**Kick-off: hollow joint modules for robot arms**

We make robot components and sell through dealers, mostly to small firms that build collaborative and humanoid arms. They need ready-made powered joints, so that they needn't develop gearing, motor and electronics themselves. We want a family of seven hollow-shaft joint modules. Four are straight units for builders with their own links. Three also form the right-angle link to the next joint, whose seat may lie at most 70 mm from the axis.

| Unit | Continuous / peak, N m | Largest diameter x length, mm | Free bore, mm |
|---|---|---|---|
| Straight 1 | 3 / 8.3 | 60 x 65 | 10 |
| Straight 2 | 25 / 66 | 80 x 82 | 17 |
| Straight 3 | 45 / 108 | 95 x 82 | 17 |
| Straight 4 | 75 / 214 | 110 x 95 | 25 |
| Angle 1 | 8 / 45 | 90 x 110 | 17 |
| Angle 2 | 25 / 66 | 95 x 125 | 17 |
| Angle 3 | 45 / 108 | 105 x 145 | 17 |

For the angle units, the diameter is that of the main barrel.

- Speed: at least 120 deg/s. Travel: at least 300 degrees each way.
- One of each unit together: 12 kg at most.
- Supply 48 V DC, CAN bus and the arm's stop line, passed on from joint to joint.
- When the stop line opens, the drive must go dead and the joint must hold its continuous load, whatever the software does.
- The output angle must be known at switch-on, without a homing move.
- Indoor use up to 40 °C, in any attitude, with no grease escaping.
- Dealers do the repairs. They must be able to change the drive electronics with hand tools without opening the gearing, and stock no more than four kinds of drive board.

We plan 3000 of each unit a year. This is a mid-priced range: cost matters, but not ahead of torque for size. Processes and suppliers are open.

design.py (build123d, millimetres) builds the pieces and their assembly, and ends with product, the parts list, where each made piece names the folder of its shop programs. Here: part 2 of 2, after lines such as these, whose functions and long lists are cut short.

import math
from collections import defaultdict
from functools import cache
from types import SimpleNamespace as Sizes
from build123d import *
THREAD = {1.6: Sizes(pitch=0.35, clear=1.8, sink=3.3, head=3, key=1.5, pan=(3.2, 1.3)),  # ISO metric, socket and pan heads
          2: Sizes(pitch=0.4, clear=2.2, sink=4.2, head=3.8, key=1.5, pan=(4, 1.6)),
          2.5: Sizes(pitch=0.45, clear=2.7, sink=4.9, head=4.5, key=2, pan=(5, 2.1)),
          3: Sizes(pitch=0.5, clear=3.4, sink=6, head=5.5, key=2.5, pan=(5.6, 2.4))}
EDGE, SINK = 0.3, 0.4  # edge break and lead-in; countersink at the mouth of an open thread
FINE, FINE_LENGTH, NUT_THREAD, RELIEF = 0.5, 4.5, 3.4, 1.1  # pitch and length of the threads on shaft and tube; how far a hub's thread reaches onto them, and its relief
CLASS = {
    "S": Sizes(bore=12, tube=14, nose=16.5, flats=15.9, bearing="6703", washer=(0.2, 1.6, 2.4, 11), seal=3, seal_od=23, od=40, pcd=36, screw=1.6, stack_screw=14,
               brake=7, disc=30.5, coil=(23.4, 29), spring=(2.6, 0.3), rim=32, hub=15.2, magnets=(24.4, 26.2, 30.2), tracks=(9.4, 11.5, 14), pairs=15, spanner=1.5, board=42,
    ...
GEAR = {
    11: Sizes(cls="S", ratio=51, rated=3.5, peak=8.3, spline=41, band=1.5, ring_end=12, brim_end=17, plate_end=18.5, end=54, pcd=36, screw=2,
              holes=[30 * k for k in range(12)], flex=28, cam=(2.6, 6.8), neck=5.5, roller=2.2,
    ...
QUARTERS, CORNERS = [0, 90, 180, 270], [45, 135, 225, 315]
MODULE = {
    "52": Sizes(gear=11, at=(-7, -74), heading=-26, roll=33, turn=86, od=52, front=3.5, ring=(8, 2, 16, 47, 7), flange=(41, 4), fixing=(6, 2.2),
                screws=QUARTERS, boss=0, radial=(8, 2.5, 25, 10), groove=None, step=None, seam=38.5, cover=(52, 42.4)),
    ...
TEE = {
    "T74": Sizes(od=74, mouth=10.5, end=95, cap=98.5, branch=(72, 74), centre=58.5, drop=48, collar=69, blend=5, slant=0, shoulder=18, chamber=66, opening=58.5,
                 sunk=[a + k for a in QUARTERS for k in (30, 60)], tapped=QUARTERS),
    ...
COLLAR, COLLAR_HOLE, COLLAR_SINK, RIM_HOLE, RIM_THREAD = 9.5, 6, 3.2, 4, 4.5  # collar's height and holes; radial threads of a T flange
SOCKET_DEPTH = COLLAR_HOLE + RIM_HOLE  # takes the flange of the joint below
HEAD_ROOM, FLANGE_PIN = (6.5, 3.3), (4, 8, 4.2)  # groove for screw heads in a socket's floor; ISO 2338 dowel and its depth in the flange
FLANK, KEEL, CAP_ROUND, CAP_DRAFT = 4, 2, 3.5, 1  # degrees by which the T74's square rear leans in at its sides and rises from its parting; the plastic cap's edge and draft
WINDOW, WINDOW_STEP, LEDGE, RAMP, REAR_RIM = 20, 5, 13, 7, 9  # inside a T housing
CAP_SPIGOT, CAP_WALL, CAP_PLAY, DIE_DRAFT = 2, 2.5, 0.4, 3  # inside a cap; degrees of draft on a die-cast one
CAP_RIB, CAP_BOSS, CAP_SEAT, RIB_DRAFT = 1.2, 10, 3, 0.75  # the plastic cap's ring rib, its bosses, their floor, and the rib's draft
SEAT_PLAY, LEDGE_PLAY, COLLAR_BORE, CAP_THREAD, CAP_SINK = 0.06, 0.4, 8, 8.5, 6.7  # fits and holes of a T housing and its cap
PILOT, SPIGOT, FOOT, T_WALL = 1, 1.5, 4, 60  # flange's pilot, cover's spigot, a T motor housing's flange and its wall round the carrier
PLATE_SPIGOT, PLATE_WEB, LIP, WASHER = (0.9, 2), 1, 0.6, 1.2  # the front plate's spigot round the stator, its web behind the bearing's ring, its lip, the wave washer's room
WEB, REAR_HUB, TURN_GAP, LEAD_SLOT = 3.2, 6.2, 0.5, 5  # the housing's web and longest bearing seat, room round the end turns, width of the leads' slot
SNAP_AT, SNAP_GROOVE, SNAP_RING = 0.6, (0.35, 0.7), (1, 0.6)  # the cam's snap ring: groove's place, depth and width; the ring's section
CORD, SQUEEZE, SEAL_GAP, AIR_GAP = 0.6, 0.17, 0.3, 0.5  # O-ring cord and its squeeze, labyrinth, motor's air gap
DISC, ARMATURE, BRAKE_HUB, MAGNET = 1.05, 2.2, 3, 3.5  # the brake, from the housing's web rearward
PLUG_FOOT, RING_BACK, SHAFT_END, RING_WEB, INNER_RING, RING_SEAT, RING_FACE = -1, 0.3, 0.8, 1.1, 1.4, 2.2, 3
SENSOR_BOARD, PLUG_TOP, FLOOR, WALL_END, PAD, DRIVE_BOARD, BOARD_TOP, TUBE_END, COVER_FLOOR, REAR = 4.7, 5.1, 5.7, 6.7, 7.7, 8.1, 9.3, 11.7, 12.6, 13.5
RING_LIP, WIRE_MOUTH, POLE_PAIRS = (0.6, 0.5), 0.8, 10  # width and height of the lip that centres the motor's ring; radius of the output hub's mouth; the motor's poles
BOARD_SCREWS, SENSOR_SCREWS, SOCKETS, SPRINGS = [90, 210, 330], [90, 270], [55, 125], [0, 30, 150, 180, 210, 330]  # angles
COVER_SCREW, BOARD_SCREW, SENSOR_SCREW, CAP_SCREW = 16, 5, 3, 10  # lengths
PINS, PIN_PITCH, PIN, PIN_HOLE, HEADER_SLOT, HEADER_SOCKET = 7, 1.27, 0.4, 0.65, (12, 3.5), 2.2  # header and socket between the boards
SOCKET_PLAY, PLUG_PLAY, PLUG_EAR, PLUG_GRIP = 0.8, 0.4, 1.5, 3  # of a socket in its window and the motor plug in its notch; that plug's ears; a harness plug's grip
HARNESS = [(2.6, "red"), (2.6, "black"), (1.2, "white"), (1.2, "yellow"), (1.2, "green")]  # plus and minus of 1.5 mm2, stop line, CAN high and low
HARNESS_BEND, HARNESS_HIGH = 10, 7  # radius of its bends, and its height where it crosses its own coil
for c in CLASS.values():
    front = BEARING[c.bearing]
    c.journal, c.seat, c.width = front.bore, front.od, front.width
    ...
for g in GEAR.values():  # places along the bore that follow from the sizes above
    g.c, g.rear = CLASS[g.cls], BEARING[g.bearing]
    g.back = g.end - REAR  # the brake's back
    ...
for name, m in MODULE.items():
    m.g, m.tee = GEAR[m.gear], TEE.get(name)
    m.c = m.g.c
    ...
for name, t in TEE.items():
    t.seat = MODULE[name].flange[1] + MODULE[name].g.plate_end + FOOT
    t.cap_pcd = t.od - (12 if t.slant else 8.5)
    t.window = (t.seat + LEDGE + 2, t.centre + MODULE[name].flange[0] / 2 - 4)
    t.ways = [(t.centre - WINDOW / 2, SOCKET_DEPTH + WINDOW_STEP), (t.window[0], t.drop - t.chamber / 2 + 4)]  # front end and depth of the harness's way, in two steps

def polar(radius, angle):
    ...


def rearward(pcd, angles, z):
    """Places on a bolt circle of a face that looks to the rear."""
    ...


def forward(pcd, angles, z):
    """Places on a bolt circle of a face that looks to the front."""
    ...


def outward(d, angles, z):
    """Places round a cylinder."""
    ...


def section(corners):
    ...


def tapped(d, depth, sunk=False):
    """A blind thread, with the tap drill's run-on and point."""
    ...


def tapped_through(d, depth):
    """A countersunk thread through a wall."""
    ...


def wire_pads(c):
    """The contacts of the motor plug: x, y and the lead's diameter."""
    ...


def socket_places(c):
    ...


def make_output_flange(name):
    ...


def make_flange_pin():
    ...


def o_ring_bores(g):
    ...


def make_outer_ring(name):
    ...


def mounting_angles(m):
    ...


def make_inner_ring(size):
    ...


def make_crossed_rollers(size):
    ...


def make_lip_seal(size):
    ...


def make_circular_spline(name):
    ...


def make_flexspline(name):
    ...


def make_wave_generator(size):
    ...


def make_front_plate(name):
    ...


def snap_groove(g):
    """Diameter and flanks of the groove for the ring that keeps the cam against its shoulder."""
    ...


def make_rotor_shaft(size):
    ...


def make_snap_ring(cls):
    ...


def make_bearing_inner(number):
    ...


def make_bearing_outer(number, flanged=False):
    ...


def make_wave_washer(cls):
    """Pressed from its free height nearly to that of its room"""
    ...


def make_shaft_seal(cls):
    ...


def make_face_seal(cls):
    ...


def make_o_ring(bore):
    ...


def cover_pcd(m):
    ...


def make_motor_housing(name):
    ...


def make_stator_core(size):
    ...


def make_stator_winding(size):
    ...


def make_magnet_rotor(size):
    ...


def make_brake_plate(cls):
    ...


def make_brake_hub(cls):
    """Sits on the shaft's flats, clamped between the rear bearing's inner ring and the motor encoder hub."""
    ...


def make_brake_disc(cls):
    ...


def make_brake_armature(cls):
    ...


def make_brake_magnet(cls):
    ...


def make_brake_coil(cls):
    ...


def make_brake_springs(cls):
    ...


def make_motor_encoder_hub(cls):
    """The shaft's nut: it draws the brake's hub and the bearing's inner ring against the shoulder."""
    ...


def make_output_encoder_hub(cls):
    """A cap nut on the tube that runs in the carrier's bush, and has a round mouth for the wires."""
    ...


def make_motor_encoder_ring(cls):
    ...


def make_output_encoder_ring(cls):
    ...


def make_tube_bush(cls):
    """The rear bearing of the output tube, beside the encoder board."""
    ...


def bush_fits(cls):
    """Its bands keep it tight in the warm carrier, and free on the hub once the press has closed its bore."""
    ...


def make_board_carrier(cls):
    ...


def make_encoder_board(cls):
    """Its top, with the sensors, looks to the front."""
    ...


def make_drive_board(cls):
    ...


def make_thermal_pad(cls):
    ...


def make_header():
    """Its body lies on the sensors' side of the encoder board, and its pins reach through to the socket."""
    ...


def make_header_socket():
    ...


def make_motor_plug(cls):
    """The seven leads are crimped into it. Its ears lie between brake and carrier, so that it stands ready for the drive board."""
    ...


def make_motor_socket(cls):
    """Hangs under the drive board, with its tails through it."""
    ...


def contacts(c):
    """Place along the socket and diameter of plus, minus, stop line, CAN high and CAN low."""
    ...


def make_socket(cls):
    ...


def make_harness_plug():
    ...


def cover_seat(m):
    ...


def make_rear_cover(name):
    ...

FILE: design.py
# ---------------------------------------------------------------- T housing and cap: z from the flange's face, the branch toward -y
def branch_face(t):
    """The collar's face; its z points up the branch and its x to the front."""
    return Plane((0, -t.drop, t.centre), x_dir=(0, 0, -1), z_dir=(0, 1, 0))


def rear_face(t):
    return Plane.XY.offset(t.end).rotated((-t.slant, 0, 0))


def rear_outline(t, z):
    """The barrel's section at its rear: round, or square-shouldered below, with draft."""
    r = t.od / 2
    with BuildSketch(Plane.XY.offset(z)) as outline:
        if t.shoulder:
            (x, y), keel, lean, rise = polar(r, -FLANK), -r - EDGE, math.tan(math.radians(FLANK)), math.tan(math.radians(KEEL))
            corner = (x - (y - keel) * lean) / (1 - lean * rise)
            with BuildLine():
                ThreePointArc((x, y), (0, r), (-x, y))
                Polyline((-x, y), (-corner, keel + corner * rise), (0, keel), (corner, keel + corner * rise), (x, y))
            make_face()
            fillet(outline.vertices().group_by(Axis.Y)[1], t.shoulder)
        else:
            Circle(r)
    return outline.sketch


def branch_body(t, stock):
    with BuildPart() as branch:
        revolve(section([(0, 0), (t.branch[0] + 2 * stock, 0), (t.branch[1] + 2 * stock, t.drop), (0, t.drop)]), Axis.Z)
    return branch_face(t).location * branch.part


@cache
def tee_skin(name, stock=0):
    """Barrel and branch, blended all round, longer than the finished housing at both ends."""
    t = TEE[name]
    with BuildPart() as skin:
        with BuildSketch(Plane.XY.offset(t.mouth - 10)):
            Circle(t.od / 2 + stock)
        extrude(amount=t.cap + 10)
        if t.shoulder:
            extrude(rear_outline(t, t.centre), amount=t.cap + t.mouth - t.centre)
        add(branch_body(t, stock))
        fillet([edge for edge in skin.edges() if edge.geom_type not in (GeomType.LINE, GeomType.CIRCLE)], t.blend - stock)
    return skin.part


def rim_at(t):
    """Where the rear rim begins, which takes the cap's spigot and screws."""
    return t.end - REAR_RIM - round(t.cap_pcd / 2 * math.tan(math.radians(t.slant)))


def tee_bore(name):
    """Corners of the gear's seat, the ledge that it is screwed to, the chamber and the rear opening."""
    m, t = MODULE[name], TEE[name]
    seat, ledge, rim = m.od + SEAT_PLAY, m.body + LEDGE_PLAY, rim_at(t)
    return [(0, t.mouth), (seat + 1, t.mouth), (seat, t.mouth + 0.5), (seat, t.seat), (ledge, t.seat), (ledge, t.seat + LEDGE),
            (t.chamber, t.seat + LEDGE + RAMP), (t.chamber, rim - RAMP), (t.opening, rim), (t.opening, t.cap), (0, t.cap)]


def edge_break(d, z):
    """What a chamfer takes from the outer edge of a round end that looks toward -z."""
    return section([(d - 2 * EDGE, z), (d + 2 * EDGE, z), (d + 2 * EDGE, z + 2 * EDGE)])


def cap_places(t):
    """Mouths of the threads for the cap."""
    return [Pos(x, y, t.end - y * math.tan(math.radians(t.slant))) for x, y in (polar(t.cap_pcd / 2, a) for a in CORNERS)]


def collar_places(t, angles):
    return [branch_face(t).location * place for place in outward(t.collar, angles, COLLAR_HOLE)]


def harness_way(t, front, depth, wider=0):
    """The slot that leads the harness from behind the drive board to the bore of the joint below, which it leaves wholly open."""
    with BuildSketch(branch_face(t).offset(depth)) as slot:
        with Locations((t.centre - (front + t.window[1]) / 2, 0)):
            SlotOverall(t.window[1] - front + 2 * wider, WINDOW + 2 * wider)
    return slot.sketch


@cache
def make_t_housing(name):
    m, t = MODULE[name], TEE[name]
    socket, face = m.flange[0] + SEAT_PLAY, branch_face(t).location
    with BuildPart() as housing:
        add(tee_skin(name))
        split(bisect_by=Plane.XY.offset(t.mouth), keep=Keep.TOP)
        split(bisect_by=rear_face(t), keep=Keep.BOTTOM)
        revolve(section(tee_bore(name)), Axis.Z, mode=Mode.SUBTRACT)
        if not t.slant:  # on a matt housing the machined collar steps in under the cast skin
            with BuildSketch(branch_face(t)):
                Circle(t.collar / 2 + 8)
                Circle(t.collar / 2, mode=Mode.SUBTRACT)
            extrude(amount=COLLAR, mode=Mode.SUBTRACT)
        for cut in (section([(0, 0), (socket + 1, 0), (socket, 0.5), (socket, SOCKET_DEPTH), (0, SOCKET_DEPTH)]), edge_break(t.collar, 0)):
            revolve(face * cut, Axis(face.position, (0, 1, 0)), mode=Mode.SUBTRACT)
        for front, depth in t.ways:
            extrude(harness_way(t, front, 0), amount=depth, mode=Mode.SUBTRACT)
        extrude(harness_way(t, t.ways[0][0], SOCKET_DEPTH, 0.5), amount=0.5, taper=45, mode=Mode.SUBTRACT)
        if m.free:  # room for the heads of the screws that go into the free holes of the flange below
            with BuildSketch(branch_face(t).offset(SOCKET_DEPTH)):
                Circle((m.g.pcd + HEAD_ROOM[0]) / 2)
                Circle((m.g.pcd - HEAD_ROOM[0]) / 2, mode=Mode.SUBTRACT)
            extrude(amount=HEAD_ROOM[1], mode=Mode.SUBTRACT)
        with Locations(collar_places(t, t.sunk)):
            CounterBoreHole(THREAD[3].clear / 2, THREAD[3].sink / 2, COLLAR_SINK, COLLAR_BORE)
        with Locations(collar_places(t, t.tapped)):
            add(tapped_through(3, COLLAR_BORE), mode=Mode.SUBTRACT)
        with Locations(forward(m.ring[3], m.ring_angles, t.seat)):
            add(tapped(m.ring[1], m.ring_thread), mode=Mode.SUBTRACT)
        with Locations([place * Pos(0, 0, 0.5) for place in cap_places(t)]):
            add(tapped(3, CAP_THREAD), mode=Mode.SUBTRACT)
    return housing.part


def narrowed(d, length, draft):
    """A diameter after so much length of draft."""
    return d - 2 * length * math.tan(math.radians(draft))


def cap_plate(t):
    """Widest at its parting, behind the chamfer of the seam."""
    parting = t.end + EDGE
    with BuildPart() as plate:
        if t.shoulder:
            extrude(rear_outline(t, parting), amount=t.cap - parting, taper=DIE_DRAFT)
            extrude(-rear_outline(t, parting).face(), amount=EDGE, taper=45)
        else:
            revolve(section([(0, t.end), (t.od - 2 * EDGE, t.end), (t.od, parting), (narrowed(t.od, t.cap - parting, DIE_DRAFT), t.cap), (0, t.cap)]), Axis.Z)
        chamfer(plate.faces().sort_by(Axis.Z)[-1].edges(), EDGE)
    return plate.part


def cap_casting(t):
    """The plate with its spigot and the recess within"""
    spigot, tip, recess = t.opening - CAP_PLAY, t.end - CAP_SPIGOT, t.opening - 2 * CAP_WALL
    with BuildPart() as casting:
        add(cap_plate(t))
        revolve(section([(0, t.end), (spigot, t.end), (narrowed(spigot, CAP_SPIGOT, DIE_DRAFT), tip, EDGE), (0, tip)]), Axis.Z)
        with BuildPart(mode=Mode.SUBTRACT) as room:
            revolve(section([(0, tip), (recess, tip), (narrowed(recess, t.cap - CAP_WALL - tip, 2 * DIE_DRAFT), t.cap - CAP_WALL), (0, t.cap - CAP_WALL)]), Axis.Z)
            fillet(room.edges().filter_by(GeomType.CIRCLE).sort_by(Axis.Z)[-1], 1)
    return casting.part


@cache
def make_t_cap(name):
    """The flat, die-cast cap of a matt housing."""
    t = TEE[name]
    with BuildPart() as cap:
        add(cap_casting(t))
        with Locations(rearward(t.cap_pcd, CORNERS, t.cap)):
            CounterSinkHole(THREAD[3].clear / 2, CAP_SINK / 2, counter_sink_angle=90)
    return cap.part


def cap_cup(t, wall=0):
    """The plastic cap's outside or, with a wall, the room within; both reach past the slanted rim."""
    d, top, past = t.od - 2 * wall, t.cap - wall, 10
    with BuildPart() as cup:
        revolve(section([(0, t.end - past), (narrowed(d, -past, CAP_DRAFT), t.end - past), (narrowed(d, top - t.end, CAP_DRAFT), top), (0, top)]), Axis.Z)
        fillet(cup.edges().filter_by(GeomType.CIRCLE).sort_by(Axis.Z)[-1], CAP_ROUND - wall)
    return cup.part


def cap_inside(t):
    """Four screw bosses, and the ring rib that ties them and ends as the cap's spigot"""
    top, tip, spigot = t.cap - CAP_WALL / 2, t.end - 10, t.opening - CAP_PLAY
    with BuildPart() as inside:
        for place in cap_places(t):
            high = top - place.position.Z + 1
            with Locations(place * Pos(0, 0, high / 2 - 1)):
                Cone(CAP_BOSS / 2, narrowed(CAP_BOSS, -high, CAP_DRAFT) / 2, high)
        split(bisect_by=rear_face(t), keep=Keep.TOP)
        with BuildPart():
            revolve(section([(narrowed(d, way * (z - t.end), RIB_DRAFT), z) for d, way in ((spigot, -1), (spigot - 2 * CAP_RIB, 1)) for z in (top, tip)[::way]]), Axis.Z)
            split(bisect_by=rear_face(t).offset(-CAP_SPIGOT), keep=Keep.TOP)
    return inside.part


def cap_holes(t):
    """The wells of the plastic cap's screws"""
    well, clear, deep = THREAD[3].sink + 0.2, THREAD[3].clear + 0.2, t.cap - t.end + 5
    with BuildPart() as hole:
        revolve(section([(0, -1), (clear, -1), (narrowed(clear, -CAP_SEAT - 1, CAP_DRAFT), CAP_SEAT), (well, CAP_SEAT),
                         (narrowed(well, CAP_SEAT - deep, CAP_DRAFT), deep), (0, deep)]), Axis.Z)
    return [place * hole.part for place in cap_places(t)]


@cache
def make_plastic_cap(name):
    t = TEE[name]
    with BuildPart() as cap:
        add(cap_cup(t))
        add(cap_cup(t, CAP_WALL), mode=Mode.SUBTRACT)
        split(bisect_by=rear_face(t), keep=Keep.TOP)
        add(cap_inside(t))
        add(cap_holes(t), mode=Mode.SUBTRACT)
    return cap.part


# ---------------------------------------------------------------- screws
@cache
def make_screw(standard, d, length):
    screw = THREAD[d]
    shank = [(0, -length), (d, -length, 0.12 * d)]
    if standard == "ISO4762":
        head, top = [(d, 0), (screw.head, 0), (screw.head, d, 0.1 * d), (0, d)], d
    elif standard == "ISO7045":
        head, top = [(d, 0), (screw.pan[0], 0), (screw.pan[0], screw.pan[1], 0.5 * screw.pan[1]), (0, screw.pan[1])], screw.pan[1]
    else:
        head, top = [(d, -0.62 * d), (2.24 * d, 0), (0, 0)], 0
    with BuildPart() as part:
        revolve(section(shank + head), Axis.Z)
        with BuildSketch(Plane.XY.offset(top)):
            if standard == "ISO7045":
                Rectangle(d, 0.25 * d)
                Rectangle(0.25 * d, d)
            else:
                RegularPolygon((screw.key if standard == "ISO4762" else 2) / 2, 6, major_radius=False)
        extrude(amount=-0.5 * d, mode=Mode.SUBTRACT)
    return part.part


# ---------------------------------------------------------------- the seven modules, piece by piece
STEEL = 7.85e-3  # grams a cubic millimetre
places, pieces = defaultdict(list), {}
bodies, joins, joints, couples, drives, cables, order, mounted = {"housings": []}, [], [], [], [], [], [], []


def made(name, material, finish, **more):
    pieces[name] = {"folder": name.lower().replace(" ", "_"), "material": material, "finish": finish, **more}
    return name


def bought(name, sold_as, material, finish, shape, density=STEEL, **more):
    pieces[name] = {"bought": sold_as, "material": material, "finish": finish, "grams": max(0.1, round(shape.volume * density, 1)), **more}
    return name


def put(name, place, body="housings"):
    """Sets one copy of a piece in its place, and gives that copy's name."""
    places[name].append(place)
    bodies.setdefault(body, []).append(f"{name}-{len(places[name])}")
    return bodies[body][-1]


def screws(standard, d, length, base, spots, body="housings", finish="blackened steel"):
    name = f"{'Bright screw' if finish == 'zinc steel' else 'Screw'} {standard} M{d}x{length}"
    pieces[name] = {"bought": f"{standard} M{d}x{length}", "finish": finish}
    return [put(name, base * spot, body) for spot in spots]


def threads(d, pcd, angles, z0, z1):
    return [{"male": False, "d": d, "pitch": THREAD[d].pitch, "from": [*polar(pcd / 2, a), z0], "to": [*polar(pcd / 2, a), z1]} for a in angles]


def fine_thread(d, z0, z1, male=False):
    return [{"male": male, "d": d, "pitch": FINE, "from": [0, 0, z0], "to": [0, 0, z1]}]


def point(base, x, y, z):
    return [round(v, 3) for v in (base * Pos(x, y, z)).position]


def way(base, x, y, z):
    return [round(v, 6) for v in ((base * Pos(x, y, z)).position - base.position).normalized()]


def cable(d, finish, base, *stations):
    cables.append({"d": d, "finish": finish, "through": [["housings", point(base, *at), way(base, *along)] for at, along in stations]})


def lead(d, finish, base, start, end):
    """A lead that runs in one arc, and enters its plug along z."""
    aside, rise = end[1] - start[1], end[2] - start[2]
    cable(d, finish, base, (start, (0, 2 * aside * rise, rise ** 2 - aside ** 2)), (end, (0, 0, 1)))


def harness(name, face):
    """Five wires side by side: from the input socket past the bore, down the slot, and coiled in the branch. Gives the place of the plug at their end.
    Uncoiled, they go through the bore of the joint below and turn into its second socket"""
    m, t = MODULE[name], TEE[name]
    c, start, bend, down = m.c, m.flange[1] + m.g.end + PLUG_GRIP, 8.5, t.window[1] - 4.5
    coil, high, lying, last = m.flange[0] / 2 - 7.5, HARNESS_HIGH - t.drop, c.socket[1] / 2 - t.drop, 315

    def round_about(middle, radius, angle, y):
        (x, z), (along_x, along_z) = polar(radius, angle), polar(1, angle + 90)
        return (middle + x, y, t.centre + z), (along_x, 0, along_z)

    for (along, _), (d, colour) in zip(contacts(c), HARNESS):
        x, y, _ = (socket_places(c)[0] * Pos(along, 0)).position
        cable(d, f"{colour} silicone", face, ((x, y, start), (0, 0, 1)), ((c.bore / 2 + 5 + along, y - bend, start + bend), (0, -1, 0)),
              ((c.bore / 2 + 3 + along, 2 - c.bore / 2, start + bend), (-0.3, -1, 0)),
              ((along, high + HARNESS_BEND, down), (0, -1, 0)), ((along, high, down - HARNESS_BEND), (0, 0, -1)),
              *[round_about(coil / 2, coil / 2 - along, angle, high) for angle in (180, 270, 360)],
              *[round_about(0, coil - along, angle, lying) for angle in range(90, last + 1, 45)])
    end, heading = map(Vector, round_about(0, coil, last, lying))
    return face * Plane(end + heading * (REAR - BOARD_TOP + PLUG_GRIP), x_dir=(-end.X, 0, t.centre - end.Z), z_dir=-heading).location


def lay_out(name):
    """Places one module's pieces, and lists its joins, joints, drive, leads and order of assembly."""
    m = MODULE[name]
    g, c, t, size, cls = m.g, m.c, m.tee, m.gear, m.g.cls
    face = Pos(*m.at, t.drop if t else m.od / 2) * Rot(0, 0, m.heading - 90) * Rot(90, 0, 0)
    fixed, turned = (face * Pos(0, 0, m.flange[1]) * Rot(0, 0, angle) for angle in (m.roll, m.turn))
    at = lambda z: fixed * Pos(0, 0, z)
    deck, back, output, rotor = at(g.deck), at(g.back), f"output {name}", f"rotor {name}"
    front, rear, reach = way(fixed, 0, 0, -1), way(fixed, 0, 0, 1), 150
    from_front, from_rear = (lambda *copies, v=v: {"put": list(copies), "from": v, "travel": reach} for v in (front, rear))
    group = lambda title, *steps: {"group": f"{title} {name}", "steps": list(steps)}

    # motor
    motor = f"frameless torque motor {g.stator} x {g.stack}, bore {g.rotor}, {g.torque} N m, 48 V, with thermistor"
    housing = put(made(f"Motor housing {name}", "aluminium 6061-T6", "aluminium"), fixed)
    core = put(bought(f"Stator core {size}", motor + ": stator", "laminated silicon steel", "steel", make_stator_core(size)), at(g.stack_at))
    winding = put(bought(f"Stator winding {size}", motor + ": stator", "copper, potted", "copper", make_stator_winding(size), 5.5e-3), at(g.stack_at))
    magnets = put(bought(f"Magnet rotor {size}", motor + ": rotor", "steel ring with neodymium magnets", "nickel", make_magnet_rotor(size)), at(g.stack_at), rotor)
    shaft = put(made(f"Rotor shaft {size}", "alloy steel 42CrMo4", "bright steel",
                     threads=fine_thread(c.journal, g.back + SHAFT_END - FINE_LENGTH, g.back + SHAFT_END, male=True)), fixed, rotor)
    bearing = f"ball bearing {c.bearing}-ZZ, {c.journal} x {c.seat} x {c.width}"
    inner = put(bought(f"Bearing inner ring {cls}", bearing, "bearing steel", "bright steel", make_bearing_inner(c.bearing)), at(g.front_bearing), rotor)
    outer = put(bought(f"Bearing outer ring {cls}", bearing, "bearing steel", "bright steel", make_bearing_outer(c.bearing), 6e-3), at(g.front_bearing))
    bearing = f"flanged ball bearing F{g.bearing}-ZZ, {g.rear.bore} x {g.rear.od} x {g.rear.width}"
    rear_inner = put(bought(f"Rear bearing inner ring {g.bearing}", bearing, "bearing steel", "bright steel", make_bearing_inner(g.bearing)), at(g.rear_bearing), rotor)
    rear_outer = put(bought(f"Rear bearing outer ring {g.bearing}", bearing, "bearing steel", "bright steel", make_bearing_outer(g.bearing, True), 6e-3), at(g.rear_bearing))
    plate = put(made(f"Front plate {name}", "aluminium 6061-T6", "aluminium"), fixed)
    washer = f"wave spring washer for bearing {c.bearing}, three waves, sheet {c.washer[0]}, free height {c.washer[2]}, {c.washer[3]} N at {WASHER}"
    washer = put(bought(f"Wave washer {cls}", washer, "spring steel", "blackened steel", make_wave_washer(cls), flexible=True), at(g.front_bearing - WASHER - 0.1))
    seal = put(bought(f"Shaft seal {cls}", f"rotary shaft seal {c.journal} x {c.seal_od} x {c.seal}", "rubber NBR", "black rubber", make_shaft_seal(cls), 2e-3), at(g.seal_at))

    # gear
    gear = f"strain wave reducer, hat unit {size}, {g.ratio} to 1, {m.od} across, with crossed roller bearing"
    _, ring_d, ring_length, ring_pcd, ring_seat = m.ring
    mounting = {} if t else {"threads": threads(ring_d, ring_pcd, mounting_angles(m), m.front, m.front + 2.5 * ring_d)}
    outer_ring = put(bought(f"Outer ring {name}", gear, "bearing steel", "blackened steel", make_outer_ring(name), **mounting), fixed)
    flexspline = put(bought(f"Flexspline {name}", gear, "alloy steel", "blackened steel", make_flexspline(name)), fixed)
    lip_seal = put(bought(f"Lip seal {name}", gear, "rubber NBR", "black rubber", make_lip_seal(size), 2e-3), fixed)
    inner_ring = put(bought(f"Inner ring {name}", gear, "bearing steel", "bright steel", make_inner_ring(size),
                            threads=threads(g.screw, g.pcd, g.holes, g.band, g.neck - 0.4)), turned, output)
    rollers = put(bought(f"Crossed rollers {name}", gear, "bearing steel", "bright steel", make_crossed_rollers(size)), turned, output)  # they run at half its speed
    spline = put(bought(f"Circular spline {name}", gear, "ductile iron", "grey steel", make_circular_spline(name), 7.2e-3), turned, output)
    cam = put(bought(f"Wave generator {name}", gear, "bearing steel", "bright steel", make_wave_generator(size)), fixed, rotor)
    snap_ring = put(bought(f"Snap ring {cls}", f"light snap ring for shaft {c.nose}, {SNAP_RING[1]} thick", "spring steel", "blackened steel", make_snap_ring(cls), flexible=True),
                    at(snap_groove(g)[2] - SNAP_RING[1]), rotor)
    ring_screws = screws("ISO4762", ring_d, ring_length, fixed, forward(ring_pcd, m.ring_angles, ring_seat))
    o_rings = []
    for kind, bore, z, body in zip(("Flange", "Brim"), o_ring_bores(g), (CORD / 2 - SQUEEZE, g.brim_end - CORD / 2 + SQUEEZE), (output, "housings")):
        pieces[f"{kind} O-ring {size}"] = {"bought": f"ORING {bore:g}x{CORD}", "material": "rubber NBR", "finish": "black rubber"}
        o_rings.append(put(f"{kind} O-ring {size}", at(z), body))
    flange = put(made(f"Output flange {name}", "aluminium 7075-T6", "aluminium",
                      threads=fine_thread(c.tube, g.back + TUBE_END - FINE_LENGTH, g.back + TUBE_END, male=True)), turned, output)
    face_seal = put(made(f"Face seal {cls}", "rubber NBR", "black rubber"), at(PILOT), output)
    # The full load needs a screw in every hole: the free ones take theirs, into the inner ring, when the driven link is fitted.
    # A T link grips the flange by its rim, so on the T95 two dowels carry the torque as well.
    if m.pins:
        pieces["Flange pin"] = {"bought": f"ISO2338 {FLANGE_PIN[0]}x{FLANGE_PIN[1]}", "finish": "bright steel"}
    pins = [put("Flange pin", turned * spot, output) for spot in rearward(g.pcd, m.pins, -FLANGE_PIN[2])]
    flange_screws = screws("ISO4762", g.screw, m.fixing[0], turned, forward(g.pcd, m.screws, m.fixing[1] - m.flange[1]), output,
                           "blackened steel" if t else "zinc steel")

    # brake, encoders and drive
    brake = f"flat spring-applied brake {g.holds} N m, opened at 48 V and held at 12 V 1 W, bore {c.journal} with two flats, {c.od} x {c.brake}"
    brake_parts = [put(bought(f"Brake {part} {size}", brake, material, finish, make(cls)), deck, body) for part, material, finish, make, body in (
        ("plate", "mild steel S235", "zinc steel", make_brake_plate, "housings"), ("hub", "steel C45", "bright steel", make_brake_hub, rotor),
        ("disc", "steel with friction linings", "dark grey paint", make_brake_disc, rotor),
        ("armature", "mild steel S235", "grey steel", make_brake_armature, "housings"), ("magnet", "mild steel S235", "zinc steel", make_brake_magnet, "housings"),
        ("coil", "copper, potted", "copper", make_brake_coil, "housings"), ("springs", "spring steel", "bright steel", make_brake_springs, "housings"))]
    # Three tracks are magnetised along the bore as sine waves. Over the middle of each, 0.6 from the ring, a three-axis Hall sensor reads the field along the bore
    # and that along the track, 30 to 90 mT, as sine and cosine. The motor's track has the rotor's pairs of poles, so its angle is the one that commutates.
    motor_hub = put(made(f"Motor encoder hub {cls}", "free-cutting steel 11SMnPb30", "blackened steel",
                         threads=fine_thread(c.journal, SHAFT_END - NUT_THREAD, RING_WEB)), back, rotor)
    output_hub = put(made(f"Output encoder hub {cls}", "free-cutting steel 11SMnPb30", "blackened steel",
                          threads=fine_thread(c.tube, TUBE_END - NUT_THREAD, TUBE_END - RELIEF)), back, output)
    magnet = lambda bore, d: f"axial multipole encoder ring {bore:g} x {d:g} x {RING_FACE - RING_SEAT:.1f}, bonded neodymium, Br 0.55 T"
    motor_ring = put(bought(f"Motor encoder ring {cls}", f"{magnet(*c.magnets[1:])}, {POLE_PAIRS} pole pairs", "bonded neodymium", "grey steel",
                            make_motor_encoder_ring(cls), 5.6e-3), back, rotor)
    output_ring = put(bought(f"Output encoder ring {cls}", f"{magnet(c.hub, c.magnets[0])}, master and nonius track of {c.pairs} and {c.pairs - 1} pole pairs",
                             "bonded neodymium", "grey steel", make_output_encoder_ring(cls), 5.6e-3), back, output)
    carrier = put(made(f"Board carrier {cls}", "aluminium 6061-T6", "aluminium"), back)
    bush = put(made(f"Tube bush {cls}", "phosphor bronze", "bronze"), back * Pos(0, 0, FLOOR))
    sensors = put(made(f"Encoder board {cls}", "FR4", "green"), back * Pos(0, 0, FLOOR) * Rot(180, 0, 0))
    header = put(bought("Header", "pin header 1 x 7, 1.27 pitch", "nylon and brass", "black plastic", make_header(), 2e-3), back * Pos(-c.middle, 0, SENSOR_BOARD))
    header_socket = put(bought("Header socket", "low-profile socket strip 1 x 7, 1.27 pitch", "nylon and bronze", "black plastic", make_header_socket(), 2e-3),
                        back * Pos(-c.middle, 0, DRIVE_BOARD - HEADER_SOCKET))
    motor_plug, motor_socket = (put(bought(f"Motor {part} {cls}", f"keyed {sold_as}, 3 power and 4 signal contacts, 60 V {c.peak} A peak", "nylon and brass", "white plastic", make(cls), 2.5e-3),
                                    back * Pos(0, -c.pad_y)) for part, sold_as, make in (("plug", "crimp plug with mounting ears", make_motor_plug), ("socket", "board socket", make_motor_socket)))
    pad = put(made(f"Thermal pad {cls}", "silicone", "light blue silicone"), back * Pos(0, 0, PAD))  # a filled, heat-conducting grade
    board = put(made(f"Drive board {cls}", "FR4", "green"), back * Pos(0, 0, DRIVE_BOARD))
    socket_spots = [back * Pos(0, 0, BOARD_TOP) * spot for spot in socket_places(c)]
    sockets = [put(bought(f"Socket {cls}", f"keyed board socket, 2 power and 3 signal contacts, 60 V {c.amps} A", "nylon and brass", "yellow plastic", make_socket(cls), 2.5e-3), spot)
               for spot in socket_spots]
    sensor_screws = screws("ISO7045", 1.6, SENSOR_SCREW, back, forward(2 * c.middle, SENSOR_SCREWS, SENSOR_BOARD))
    stack_screws = screws("ISO4762", c.screw, c.stack_screw, back, rearward(c.pcd, CORNERS, c.stack_seat))
    board_screws = screws("ISO7045", c.screw, BOARD_SCREW, back, rearward(c.pcd, BOARD_SCREWS, BOARD_TOP))
    for title, (x, y, d) in wire_pads(c).items():
        colour = {"U": "red", "V": "yellow", "W": "blue", "N": "white", "B": "black"}[title[0]] + " silicone"
        start = (x, -c.notch[1], MAGNET + 0.4) if title.startswith("BRAKE") else (x, -g.lead_y, -WEB - TURN_GAP)
        lead(d, colour, deck, start, (x, y, c.brake + PLUG_FOOT))

    # The rear bearing takes the cam's thrust both ways: the brake holds its flange, and the motor encoder hub its inner ring. The front one floats in the plate.
    # Flats carry the torque of cam and brake. Only stator, magnets and encoder rings are bonded, with epoxy; every screw and both encoder hubs are set with medium thread locker.
    joins.extend([[core, housing, "glue"], [magnets, shaft, "glue"], [cam, shaft, "press"], [snap_ring, shaft, "snap"], [inner, shaft, "press"], [rear_inner, shaft, "press"],
                  [motor_ring, motor_hub, "glue"], [output_ring, output_hub, "glue"],
                  [seal, plate, "press"], [face_seal, flange, "press"], [bush, carrier, "press"], *[[pin, flange, "press"] for pin in pins],
                  [header, sensors, "solder"], *[[socket, board, "solder"] for socket in (header_socket, motor_socket, *sockets)]])
    axis = {"type": "hinge", "on": "housings", "at": point(fixed, 0, 0, 0), "axis": front}
    joints.extend([{"name": f"joint {name}", "moves": output, "range": [-360, 360], **axis}, {"name": f"motor {name}", "moves": rotor, **axis}])
    couples.append({"follows": f"motor {name}", "drive": f"joint {name}", "ratio": g.ratio, "between": [cam, spline], "unit": True})
    drives.append({"joint": f"joint {name}", "by": [core, magnets], "rated": g.rated, "peak": g.peak, "speed": 150, "brake": True})

    if t:
        base = put(made(f"T housing {name}", "aluminium A356", "aluminium" if t.slant else "cast aluminium"), face)
        if t.slant:
            lid = put(made(f"T cap {name}", "PA6", "#e4e6d4 plastic"), face)
            lid_screws = screws("ISO4762", 3, CAP_SCREW, face, [spot * Pos(0, 0, CAP_SEAT) for spot in cap_places(t)])
        else:
            lid = put(made(f"T cap {name}", "aluminium A380", "cast aluminium"), face)
            lid_screws = screws("ISO10642", 3, CAP_SCREW, face, rearward(t.cap_pcd, CORNERS, t.cap))
        plug = bought("Harness plug", "keyed cable plug with latch and cable grip, 2 power and 3 signal contacts, 60 V 20 A", "nylon and brass", "yellow plastic", make_harness_plug(), 2.5e-3)
        plug, free_plug = put(plug, socket_spots[0]), put(plug, harness(name, face))
        joins.append([plug, sockets[0], "press"])  # plugged in and latched
        order.append({"put": [free_plug], "from": [0, 0, 1], "travel": reach})
        first = [{"put": [base]}, from_front(housing)]
        last = [from_rear(plug), from_rear(lid), from_rear(*lid_screws)]
    else:
        base, lid = outer_ring, put(made(f"Rear cover {name}", "aluminium 6061-T6", "aluminium"), fixed)
        first = [{"put": [housing]}]
        last = [from_rear(lid), from_rear(*screws("ISO4762", c.screw, COVER_SCREW, fixed, rearward(cover_pcd(m), CORNERS, cover_seat(m))))]
    mounted.append(base)

    order.extend([
        group("rotor", {"put": [shaft]}, from_rear(magnets), from_front(inner, outer)),
        group("plate", {"put": [plate]}, from_front(seal), from_rear(washer)),
        group("gear", {"put": [outer_ring, flexspline, lip_seal, inner_ring, rollers, spline, cam]}, from_front(o_rings[0]), from_rear(o_rings[1])),
        group("flange", {"put": [flange]}, from_rear(face_seal, *pins)),
        group("motor encoder", {"put": [motor_hub]}, from_rear(motor_ring)),
        group("output encoder", {"put": [output_hub]}, from_rear(output_ring)),
        group("carrier", {"put": [sensors]}, from_front(header), from_rear(carrier), from_rear(bush), from_front(*sensor_screws)),
        group("drive", {"put": [board]}, from_rear(*sockets), from_front(header_socket, motor_socket)),
        group("module", *first, from_front(core, winding), from_front(f"@rotor {name}"), from_rear(rear_inner, rear_outer), from_front(f"@plate {name}"),
              from_front(f"@gear {name}"), from_front(snap_ring), from_front(*ring_screws), from_rear(*brake_parts), from_rear(f"@motor encoder {name}"),
              from_front(f"@flange {name}"), from_front(*flange_screws), from_rear(motor_plug), from_rear(f"@output encoder {name}"), from_rear(f"@carrier {name}"),
              from_rear(*stack_screws), from_rear(pad), from_rear(f"@drive {name}"), from_rear(*board_screws), *last),
        {"put": [f"@module {name}"], "from": [0, 0, 1], "travel": reach}])


if __name__ == "__main__":
    for module in MODULE:
        lay_out(module)
    assembly = Compound(children=[
        *[place * make_motor_housing("52") for place in places["Motor housing 52"]],  # Motor housing 52
        *[place * make_stator_core(11) for place in places["Stator core 11"]],  # Stator core 11
        *[place * make_stator_winding(11) for place in places["Stator winding 11"]],  # Stator winding 11
        *[place * make_magnet_rotor(11) for place in places["Magnet rotor 11"]],  # Magnet rotor 11
        *[place * make_rotor_shaft(11) for place in places["Rotor shaft 11"]],  # Rotor shaft 11
        *[place * make_bearing_inner("6703") for place in places["Bearing inner ring S"]],  # Bearing inner ring S
        *[place * make_bearing_outer("6703") for place in places["Bearing outer ring S"]],  # Bearing outer ring S
        *[place * make_bearing_inner("6703") for place in places["Rear bearing inner ring 6703"]],  # Rear bearing inner ring 6703
        *[place * make_bearing_outer("6703", True) for place in places["Rear bearing outer ring 6703"]],  # Rear bearing outer ring 6703
        *[place * make_front_plate("52") for place in places["Front plate 52"]],  # Front plate 52
        *[place * make_wave_washer("S") for place in places["Wave washer S"]],  # Wave washer S
        *[place * make_shaft_seal("S") for place in places["Shaft seal S"]],  # Shaft seal S
        *[place * make_outer_ring("52") for place in places["Outer ring 52"]],  # Outer ring 52
        *[place * make_flexspline("52") for place in places["Flexspline 52"]],  # Flexspline 52
        *[place * make_lip_seal(11) for place in places["Lip seal 52"]],  # Lip seal 52
        *[place * make_inner_ring(11) for place in places["Inner ring 52"]],  # Inner ring 52
        *[place * make_crossed_rollers(11) for place in places["Crossed rollers 52"]],  # Crossed rollers 52
        *[place * make_circular_spline("52") for place in places["Circular spline 52"]],  # Circular spline 52
        *[place * make_wave_generator(11) for place in places["Wave generator 52"]],  # Wave generator 52
        *[place * make_snap_ring("S") for place in places["Snap ring S"]],  # Snap ring S
        *[place * make_screw("ISO4762", 2, 16) for place in places["Screw ISO4762 M2x16"]],  # Screw ISO4762 M2x16
        *[place * make_o_ring(o_ring_bores(GEAR[11])[0]) for place in places["Flange O-ring 11"]],  # Flange O-ring 11
        *[place * make_o_ring(o_ring_bores(GEAR[11])[1]) for place in places["Brim O-ring 11"]],  # Brim O-ring 11
        *[place * make_output_flange("52") for place in places["Output flange 52"]],  # Output flange 52
        *[place * make_face_seal("S") for place in places["Face seal S"]],  # Face seal S
        *[place * make_screw("ISO4762", 2, 6) for place in places["Bright screw ISO4762 M2x6"]],  # Bright screw ISO4762 M2x6
        *[place * make_brake_plate("S") for place in places["Brake plate 11"]],  # Brake plate 11
        *[place * make_brake_hub("S") for place in places["Brake hub 11"]],  # Brake hub 11

        *[place * make_brake_disc("S") for place in places["Brake disc 11"]],  # Brake disc 11
        *[place * make_brake_armature("S") for place in places["Brake armature 11"]],  # Brake armature 11
        *[place * make_brake_magnet("S") for place in places["Brake magnet 11"]],  # Brake magnet 11
        *[place * make_brake_coil("S") for place in places["Brake coil 11"]],  # Brake coil 11
        *[place * make_brake_springs("S") for place in places["Brake springs 11"]],  # Brake springs 11
        *[place * make_motor_encoder_hub("S") for place in places["Motor encoder hub S"]],  # Motor encoder hub S
        *[place * make_motor_encoder_ring("S") for place in places["Motor encoder ring S"]],  # Motor encoder ring S
        *[place * make_output_encoder_hub("S") for place in places["Output encoder hub S"]],  # Output encoder hub S
        *[place * make_output_encoder_ring("S") for place in places["Output encoder ring S"]],  # Output encoder ring S
        *[place * make_board_carrier("S") for place in places["Board carrier S"]],  # Board carrier S
        *[place * make_tube_bush("S") for place in places["Tube bush S"]],  # Tube bush S
        *[place * make_encoder_board("S") for place in places["Encoder board S"]],  # Encoder board S
        *[place * make_header() for place in places["Header"]],  # Header
        *[place * make_header_socket() for place in places["Header socket"]],  # Header socket
        *[place * make_motor_plug("S") for place in places["Motor plug S"]],  # Motor plug S
        *[place * make_motor_socket("S") for place in places["Motor socket S"]],  # Motor socket S
        *[place * make_thermal_pad("S") for place in places["Thermal pad S"]],  # Thermal pad S
        *[place * make_drive_board("S") for place in places["Drive board S"]],  # Drive board S
        *[place * make_socket("S") for place in places["Socket S"]],  # Socket S
        *[place * make_screw("ISO7045", 1.6, 3) for place in places["Screw ISO7045 M1.6x3"]],  # Screw ISO7045 M1.6x3
        *[place * make_screw("ISO4762", 1.6, 14) for place in places["Screw ISO4762 M1.6x14"]],  # Screw ISO4762 M1.6x14
        *[place * make_screw("ISO7045", 1.6, 5) for place in places["Screw ISO7045 M1.6x5"]],  # Screw ISO7045 M1.6x5
        *[place * make_rear_cover("52") for place in places["Rear cover 52"]],  # Rear cover 52
        *[place * make_screw("ISO4762", 1.6, 16) for place in places["Screw ISO4762 M1.6x16"]],  # Screw ISO4762 M1.6x16
        *[place * make_motor_housing("72") for place in places["Motor housing 72"]],  # Motor housing 72
        *[place * make_stator_core(17) for place in places["Stator core 17"]],  # Stator core 17
        *[place * make_stator_winding(17) for place in places["Stator winding 17"]],  # Stator winding 17
        *[place * make_magnet_rotor(17) for place in places["Magnet rotor 17"]],  # Magnet rotor 17
        *[place * make_rotor_shaft(17) for place in places["Rotor shaft 17"]],  # Rotor shaft 17
        *[place * make_bearing_inner("6705") for place in places["Bearing inner ring M"]],  # Bearing inner ring M
        *[place * make_bearing_outer("6705") for place in places["Bearing outer ring M"]],  # Bearing outer ring M
        *[place * make_bearing_inner("6705") for place in places["Rear bearing inner ring 6705"]],  # Rear bearing inner ring 6705
        *[place * make_bearing_outer("6705", True) for place in places["Rear bearing outer ring 6705"]],  # Rear bearing outer ring 6705
        *[place * make_front_plate("72") for place in places["Front plate 72"]],  # Front plate 72
        *[place * make_wave_washer("M") for place in places["Wave washer M"]],  # Wave washer M
        *[place * make_shaft_seal("M") for place in places["Shaft seal M"]],  # Shaft seal M
        *[place * make_outer_ring("72") for place in places["Outer ring 72"]],  # Outer ring 72
        *[place * make_flexspline("72") for place in places["Flexspline 72"]],  # Flexspline 72
        *[place * make_lip_seal(17) for place in places["Lip seal 72"]],  # Lip seal 72
        *[place * make_inner_ring(17) for place in places["Inner ring 72"]],  # Inner ring 72
        *[place * make_crossed_rollers(17) for place in places["Crossed rollers 72"]],  # Crossed rollers 72
        *[place * make_circular_spline("72") for place in places["Circular spline 72"]],  # Circular spline 72
        *[place * make_wave_generator(17) for place in places["Wave generator 72"]],  # Wave generator 72
        *[place * make_snap_ring("M") for place in places["Snap ring M"]],  # Snap ring M
        *[place * make_screw("ISO4762", 2.5, 20) for place in places["Screw ISO4762 M2.5x20"]],  # Screw ISO4762 M2.5x20
        *[place * make_o_ring(o_ring_bores(GEAR[17])[0]) for place in places["Flange O-ring 17"]],  # Flange O-ring 17
        *[place * make_o_ring(o_ring_bores(GEAR[17])[1]) for place in places["Brim O-ring 17"]],  # Brim O-ring 17
        *[place * make_output_flange("72") for place in places["Output flange 72"]],  # Output flange 72
        *[place * make_face_seal("M") for place in places["Face seal M"]],  # Face seal M
        *[place * make_screw("ISO4762", 3, 10) for place in places["Bright screw ISO4762 M3x10"]],  # Bright screw ISO4762 M3x10
        *[place * make_brake_plate("M") for place in places["Brake plate 17"]],  # Brake plate 17
        *[place * make_brake_hub("M") for place in places["Brake hub 17"]],  # Brake hub 17
        *[place * make_brake_disc("M") for place in places["Brake disc 17"]],  # Brake disc 17
        *[place * make_brake_armature("M") for place in places["Brake armature 17"]],  # Brake armature 17
        *[place * make_brake_magnet("M") for place in places["Brake magnet 17"]],  # Brake magnet 17
        *[place * make_brake_coil("M") for place in places["Brake coil 17"]],  # Brake coil 17
        *[place * make_brake_springs("M") for place in places["Brake springs 17"]],  # Brake springs 17
        *[place * make_motor_encoder_hub("M") for place in places["Motor encoder hub M"]],  # Motor encoder hub M
        *[place * make_motor_encoder_ring("M") for place in places["Motor encoder ring M"]],  # Motor encoder ring M
        *[place * make_output_encoder_hub("M") for place in places["Output encoder hub M"]],  # Output encoder hub M
        *[place * make_output_encoder_ring("M") for place in places["Output encoder ring M"]],  # Output encoder ring M
        *[place * make_board_carrier("M") for place in places["Board carrier M"]],  # Board carrier M
        *[place * make_tube_bush("M") for place in places["Tube bush M"]],  # Tube bush M
        *[place * make_encoder_board("M") for place in places["Encoder board M"]],  # Encoder board M
        *[place * make_motor_plug("M") for place in places["Motor plug M"]],  # Motor plug M
        *[place * make_motor_socket("M") for place in places["Motor socket M"]],  # Motor socket M
        *[place * make_thermal_pad("M") for place in places["Thermal pad M"]],  # Thermal pad M
        *[place * make_drive_board("M") for place in places["Drive board M"]],  # Drive board M
        *[place * make_socket("M") for place in places["Socket M"]],  # Socket M
        *[place * make_screw("ISO7045", 2, 5) for place in places["Screw ISO7045 M2x5"]],  # Screw ISO7045 M2x5
        *[place * make_rear_cover("72") for place in places["Rear cover 72"]],  # Rear cover 72
        *[place * make_motor_housing("82") for place in places["Motor housing 82"]],  # Motor housing 82
        *[place * make_stator_core(20) for place in places["Stator core 20"]],  # Stator core 20
        *[place * make_stator_winding(20) for place in places["Stator winding 20"]],  # Stator winding 20
        *[place * make_magnet_rotor(20) for place in places["Magnet rotor 20"]],  # Magnet rotor 20
        *[place * make_rotor_shaft(20) for place in places["Rotor shaft 20"]],  # Rotor shaft 20
        *[place * make_bearing_inner("6805") for place in places["Rear bearing inner ring 6805"]],  # Rear bearing inner ring 6805
        *[place * make_bearing_outer("6805", True) for place in places["Rear bearing outer ring 6805"]],  # Rear bearing outer ring 6805
        *[place * make_front_plate("82") for place in places["Front plate 82"]],  # Front plate 82
        *[place * make_outer_ring("82") for place in places["Outer ring 82"]],  # Outer ring 82
        *[place * make_flexspline("82") for place in places["Flexspline 82"]],  # Flexspline 82
        *[place * make_lip_seal(20) for place in places["Lip seal 82"]],  # Lip seal 82
        *[place * make_inner_ring(20) for place in places["Inner ring 82"]],  # Inner ring 82
        *[place * make_crossed_rollers(20) for place in places["Crossed rollers 82"]],  # Crossed rollers 82
        *[place * make_circular_spline("82") for place in places["Circular spline 82"]],  # Circular spline 82
        *[place * make_wave_generator(20) for place in places["Wave generator 82"]],  # Wave generator 82
        *[place * make_o_ring(o_ring_bores(GEAR[20])[0]) for place in places["Flange O-ring 20"]],  # Flange O-ring 20
        *[place * make_o_ring(o_ring_bores(GEAR[20])[1]) for place in places["Brim O-ring 20"]],  # Brim O-ring 20
        *[place * make_output_flange("82") for place in places["Output flange 82"]],  # Output flange 82
        *[place * make_brake_plate("M") for place in places["Brake plate 20"]],  # Brake plate 20
        *[place * make_brake_hub("M") for place in places["Brake hub 20"]],  # Brake hub 20
        *[place * make_brake_disc("M") for place in places["Brake disc 20"]],  # Brake disc 20
        *[place * make_brake_armature("M") for place in places["Brake armature 20"]],  # Brake armature 20
        *[place * make_brake_magnet("M") for place in places["Brake magnet 20"]],  # Brake magnet 20
        *[place * make_brake_coil("M") for place in places["Brake coil 20"]],  # Brake coil 20
        *[place * make_brake_springs("M") for place in places["Brake springs 20"]],  # Brake springs 20
        *[place * make_rear_cover("82") for place in places["Rear cover 82"]],  # Rear cover 82
        *[place * make_motor_housing("98") for place in places["Motor housing 98"]],  # Motor housing 98
        *[place * make_stator_core(25) for place in places["Stator core 25"]],  # Stator core 25
        *[place * make_stator_winding(25) for place in places["Stator winding 25"]],  # Stator winding 25
        *[place * make_magnet_rotor(25) for place in places["Magnet rotor 25"]],  # Magnet rotor 25
        *[place * make_rotor_shaft(25) for place in places["Rotor shaft 25"]],  # Rotor shaft 25
        *[place * make_bearing_inner("6707") for place in places["Bearing inner ring L"]],  # Bearing inner ring L
        *[place * make_bearing_outer("6707") for place in places["Bearing outer ring L"]],  # Bearing outer ring L
        *[place * make_bearing_inner("6807") for place in places["Rear bearing inner ring 6807"]],  # Rear bearing inner ring 6807
        *[place * make_bearing_outer("6807", True) for place in places["Rear bearing outer ring 6807"]],  # Rear bearing outer ring 6807
        *[place * make_front_plate("98") for place in places["Front plate 98"]],  # Front plate 98
        *[place * make_wave_washer("L") for place in places["Wave washer L"]],  # Wave washer L
        *[place * make_shaft_seal("L") for place in places["Shaft seal L"]],  # Shaft seal L
        *[place * make_outer_ring("98") for place in places["Outer ring 98"]],  # Outer ring 98
        *[place * make_flexspline("98") for place in places["Flexspline 98"]],  # Flexspline 98
        *[place * make_lip_seal(25) for place in places["Lip seal 98"]],  # Lip seal 98
        *[place * make_inner_ring(25) for place in places["Inner ring 98"]],  # Inner ring 98
        *[place * make_crossed_rollers(25) for place in places["Crossed rollers 98"]],  # Crossed rollers 98
        *[place * make_circular_spline("98") for place in places["Circular spline 98"]],  # Circular spline 98
        *[place * make_wave_generator(25) for place in places["Wave generator 98"]],  # Wave generator 98
        *[place * make_snap_ring("L") for place in places["Snap ring L"]],  # Snap ring L
        *[place * make_screw("ISO4762", 3, 25) for place in places["Screw ISO4762 M3x25"]],  # Screw ISO4762 M3x25
        *[place * make_o_ring(o_ring_bores(GEAR[25])[0]) for place in places["Flange O-ring 25"]],  # Flange O-ring 25
        *[place * make_o_ring(o_ring_bores(GEAR[25])[1]) for place in places["Brim O-ring 25"]],  # Brim O-ring 25
        *[place * make_output_flange("98") for place in places["Output flange 98"]],  # Output flange 98
        *[place * make_face_seal("L") for place in places["Face seal L"]],  # Face seal L
        *[place * make_brake_plate("L") for place in places["Brake plate 25"]],  # Brake plate 25
        *[place * make_brake_hub("L") for place in places["Brake hub 25"]],  # Brake hub 25
        *[place * make_brake_disc("L") for place in places["Brake disc 25"]],  # Brake disc 25
        *[place * make_brake_armature("L") for place in places["Brake armature 25"]],  # Brake armature 25
        *[place * make_brake_magnet("L") for place in places["Brake magnet 25"]],  # Brake magnet 25
        *[place * make_brake_coil("L") for place in places["Brake coil 25"]],  # Brake coil 25
        *[place * make_brake_springs("L") for place in places["Brake springs 25"]],  # Brake springs 25
        *[place * make_motor_encoder_hub("L") for place in places["Motor encoder hub L"]],  # Motor encoder hub L
        *[place * make_motor_encoder_ring("L") for place in places["Motor encoder ring L"]],  # Motor encoder ring L
        *[place * make_output_encoder_hub("L") for place in places["Output encoder hub L"]],  # Output encoder hub L
        *[place * make_output_encoder_ring("L") for place in places["Output encoder ring L"]],  # Output encoder ring L
        *[place * make_board_carrier("L") for place in places["Board carrier L"]],  # Board carrier L
        *[place * make_tube_bush("L") for place in places["Tube bush L"]],  # Tube bush L
        *[place * make_encoder_board("L") for place in places["Encoder board L"]],  # Encoder board L
        *[place * make_motor_plug("L") for place in places["Motor plug L"]],  # Motor plug L
        *[place * make_motor_socket("L") for place in places["Motor socket L"]],  # Motor socket L
        *[place * make_thermal_pad("L") for place in places["Thermal pad L"]],  # Thermal pad L
        *[place * make_drive_board("L") for place in places["Drive board L"]],  # Drive board L
        *[place * make_socket("L") for place in places["Socket L"]],  # Socket L
        *[place * make_screw("ISO4762", 2.5, 16) for place in places["Screw ISO4762 M2.5x16"]],  # Screw ISO4762 M2.5x16
        *[place * make_screw("ISO7045", 2.5, 5) for place in places["Screw ISO7045 M2.5x5"]],  # Screw ISO7045 M2.5x5
        *[place * make_rear_cover("98") for place in places["Rear cover 98"]],  # Rear cover 98
        *[place * make_motor_housing("T74") for place in places["Motor housing T74"]],  # Motor housing T74
        *[place * make_stator_core(14) for place in places["Stator core 14"]],  # Stator core 14
        *[place * make_stator_winding(14) for place in places["Stator winding 14"]],  # Stator winding 14
        *[place * make_magnet_rotor(14) for place in places["Magnet rotor 14"]],  # Magnet rotor 14
        *[place * make_rotor_shaft(14) for place in places["Rotor shaft 14"]],  # Rotor shaft 14
        *[place * make_front_plate("T74") for place in places["Front plate T74"]],  # Front plate T74
        *[place * make_outer_ring("T74") for place in places["Outer ring T74"]],  # Outer ring T74
        *[place * make_flexspline("T74") for place in places["Flexspline T74"]],  # Flexspline T74
        *[place * make_lip_seal(14) for place in places["Lip seal T74"]],  # Lip seal T74
        *[place * make_inner_ring(14) for place in places["Inner ring T74"]],  # Inner ring T74
        *[place * make_crossed_rollers(14) for place in places["Crossed rollers T74"]],  # Crossed rollers T74
        *[place * make_circular_spline("T74") for place in places["Circular spline T74"]],  # Circular spline T74
        *[place * make_wave_generator(14) for place in places["Wave generator T74"]],  # Wave generator T74
        *[place * make_screw("ISO4762", 3, 30) for place in places["Screw ISO4762 M3x30"]],  # Screw ISO4762 M3x30
        *[place * make_o_ring(o_ring_bores(GEAR[14])[0]) for place in places["Flange O-ring 14"]],  # Flange O-ring 14
        *[place * make_o_ring(o_ring_bores(GEAR[14])[1]) for place in places["Brim O-ring 14"]],  # Brim O-ring 14
        *[place * make_output_flange("T74") for place in places["Output flange T74"]],  # Output flange T74
        *[place * make_screw("ISO4762", 3, 12) for place in places["Screw ISO4762 M3x12"]],  # Screw ISO4762 M3x12
        *[place * make_brake_plate("M") for place in places["Brake plate 14"]],  # Brake plate 14
        *[place * make_brake_hub("M") for place in places["Brake hub 14"]],  # Brake hub 14
        *[place * make_brake_disc("M") for place in places["Brake disc 14"]],  # Brake disc 14
        *[place * make_brake_armature("M") for place in places["Brake armature 14"]],  # Brake armature 14
        *[place * make_brake_magnet("M") for place in places["Brake magnet 14"]],  # Brake magnet 14
        *[place * make_brake_coil("M") for place in places["Brake coil 14"]],  # Brake coil 14
        *[place * make_brake_springs("M") for place in places["Brake springs 14"]],  # Brake springs 14
        *[place * make_t_housing("T74") for place in places["T housing T74"]],  # T housing T74
        *[place * make_t_cap("T74") for place in places["T cap T74"]],  # T cap T74
        *[place * make_screw("ISO10642", 3, 10) for place in places["Screw ISO10642 M3x10"]],  # Screw ISO10642 M3x10
        *[place * make_harness_plug() for place in places["Harness plug"]],  # Harness plug
        *[place * make_motor_housing("T84") for place in places["Motor housing T84"]],  # Motor housing T84
        *[place * make_front_plate("T84") for place in places["Front plate T84"]],  # Front plate T84
        *[place * make_outer_ring("T84") for place in places["Outer ring T84"]],  # Outer ring T84
        *[place * make_flexspline("T84") for place in places["Flexspline T84"]],  # Flexspline T84
        *[place * make_lip_seal(17) for place in places["Lip seal T84"]],  # Lip seal T84
        *[place * make_inner_ring(17) for place in places["Inner ring T84"]],  # Inner ring T84
        *[place * make_crossed_rollers(17) for place in places["Crossed rollers T84"]],  # Crossed rollers T84
        *[place * make_circular_spline("T84") for place in places["Circular spline T84"]],  # Circular spline T84
        *[place * make_wave_generator(17) for place in places["Wave generator T84"]],  # Wave generator T84
        *[place * make_screw("ISO4762", 3, 35) for place in places["Screw ISO4762 M3x35"]],  # Screw ISO4762 M3x35
        *[place * make_output_flange("T84") for place in places["Output flange T84"]],  # Output flange T84
        *[place * make_screw("ISO4762", 3, 14) for place in places["Screw ISO4762 M3x14"]],  # Screw ISO4762 M3x14
        *[place * make_t_housing("T84") for place in places["T housing T84"]],  # T housing T84
        *[place * make_t_cap("T84") for place in places["T cap T84"]],  # T cap T84
        *[place * make_motor_housing("T95") for place in places["Motor housing T95"]],  # Motor housing T95
        *[place * make_front_plate("T95") for place in places["Front plate T95"]],  # Front plate T95
        *[place * make_outer_ring("T95") for place in places["Outer ring T95"]],  # Outer ring T95
        *[place * make_flexspline("T95") for place in places["Flexspline T95"]],  # Flexspline T95
        *[place * make_lip_seal(20) for place in places["Lip seal T95"]],  # Lip seal T95
        *[place * make_inner_ring(20) for place in places["Inner ring T95"]],  # Inner ring T95
        *[place * make_crossed_rollers(20) for place in places["Crossed rollers T95"]],  # Crossed rollers T95
        *[place * make_circular_spline("T95") for place in places["Circular spline T95"]],  # Circular spline T95
        *[place * make_wave_generator(20) for place in places["Wave generator T95"]],  # Wave generator T95
        *[place * make_output_flange("T95") for place in places["Output flange T95"]],  # Output flange T95
        *[place * make_flange_pin() for place in places["Flange pin"]],  # Flange pin
        *[place * make_t_housing("T95") for place in places["T housing T95"]],  # T housing T95
        *[place * make_plastic_cap("T95") for place in places["T cap T95"]],  # T cap T95
        *[place * make_screw("ISO4762", 3, 10) for place in places["Screw ISO4762 M3x10"]],  # Screw ISO4762 M3x10
    ])
    swing = lambda angle: {f"joint {name}": angle * (-1) ** k for k, name in enumerate(MODULE)}
    product = {
        "name": "Harmonic robot joint modules, a family of seven",
        "yearly": 3000,  # of each size: an arm takes six or seven joints
        "pieces": pieces, "bodies": bodies, "joins": joins, "joints": joints, "couples": couples, "drives": drives,
        # Each module takes 48 V DC from the arm's supply at its input socket, through a fuse of its own, and passes it on at the second: 5 A (52), 20 A (bore 19), 30 A (98).
        # The 48 V stay on at a stop, so the supply's large capacitor and braking resistor are always there to take what a motor gives back.
        # On the drive board ceramic capacitors take the ripple, a suppressor diode clamps the 48 V under the 100 V of bridge and gate driver,
        # and a step-down converter behind a resistor and a Zener diode makes 3.3 V for controller, CAN bus and encoders.
        # Stop line: 48 V through the arm's stop button, on a third contact, 0.4 A a module. Gate driver and brake have no other supply:
        # when it opens the bridge is off and the springs close the brake, whatever the controller does.
        # Motor: the six-transistor bridge, by leads U, V and W; 2.3 A (size 17), 4.3 A (20) and 5.6 A (25) at rated load; peak 2.5 A (52), 18.5 A (bore 19), 27 A (98).
        # Thermistor: an analogue input, by the two white leads. Brake: a low-side switch, by the two black leads. All seven end in the motor plug.
        # Encoders: the controller's SPI port, by the header. The controller counts whole turns, and stores the count when the supply falls and the brake holds.
        # T units: five wires from the input socket to a plug in the branch, long enough for the second socket of the joint below.
        "cables": cables,
        "tolerances": {f"Tube bush {cls}": bush_fits(cls) for cls in CLASS},
        "order": order,  # cam and rear bearing are pressed on against an anvil under the shaft's other end, and the leads are clipped into their plug as it goes in
        "show": [{"move": swing(180), "seconds": 1.5}, {"move": swing(-180), "seconds": 3}, {"move": swing(0), "seconds": 1.5}],
        "stands": False, "mounted": mounted, "part_of": "robot arm",  # in use a link of the arm holds each module, by its outer ring or its collar
        "spec": {"grams": 10300, "volts": 48,
                 "loads": [{"joint": drive["joint"], "newton_metres": drive["peak"]} for drive in drives]},
    }
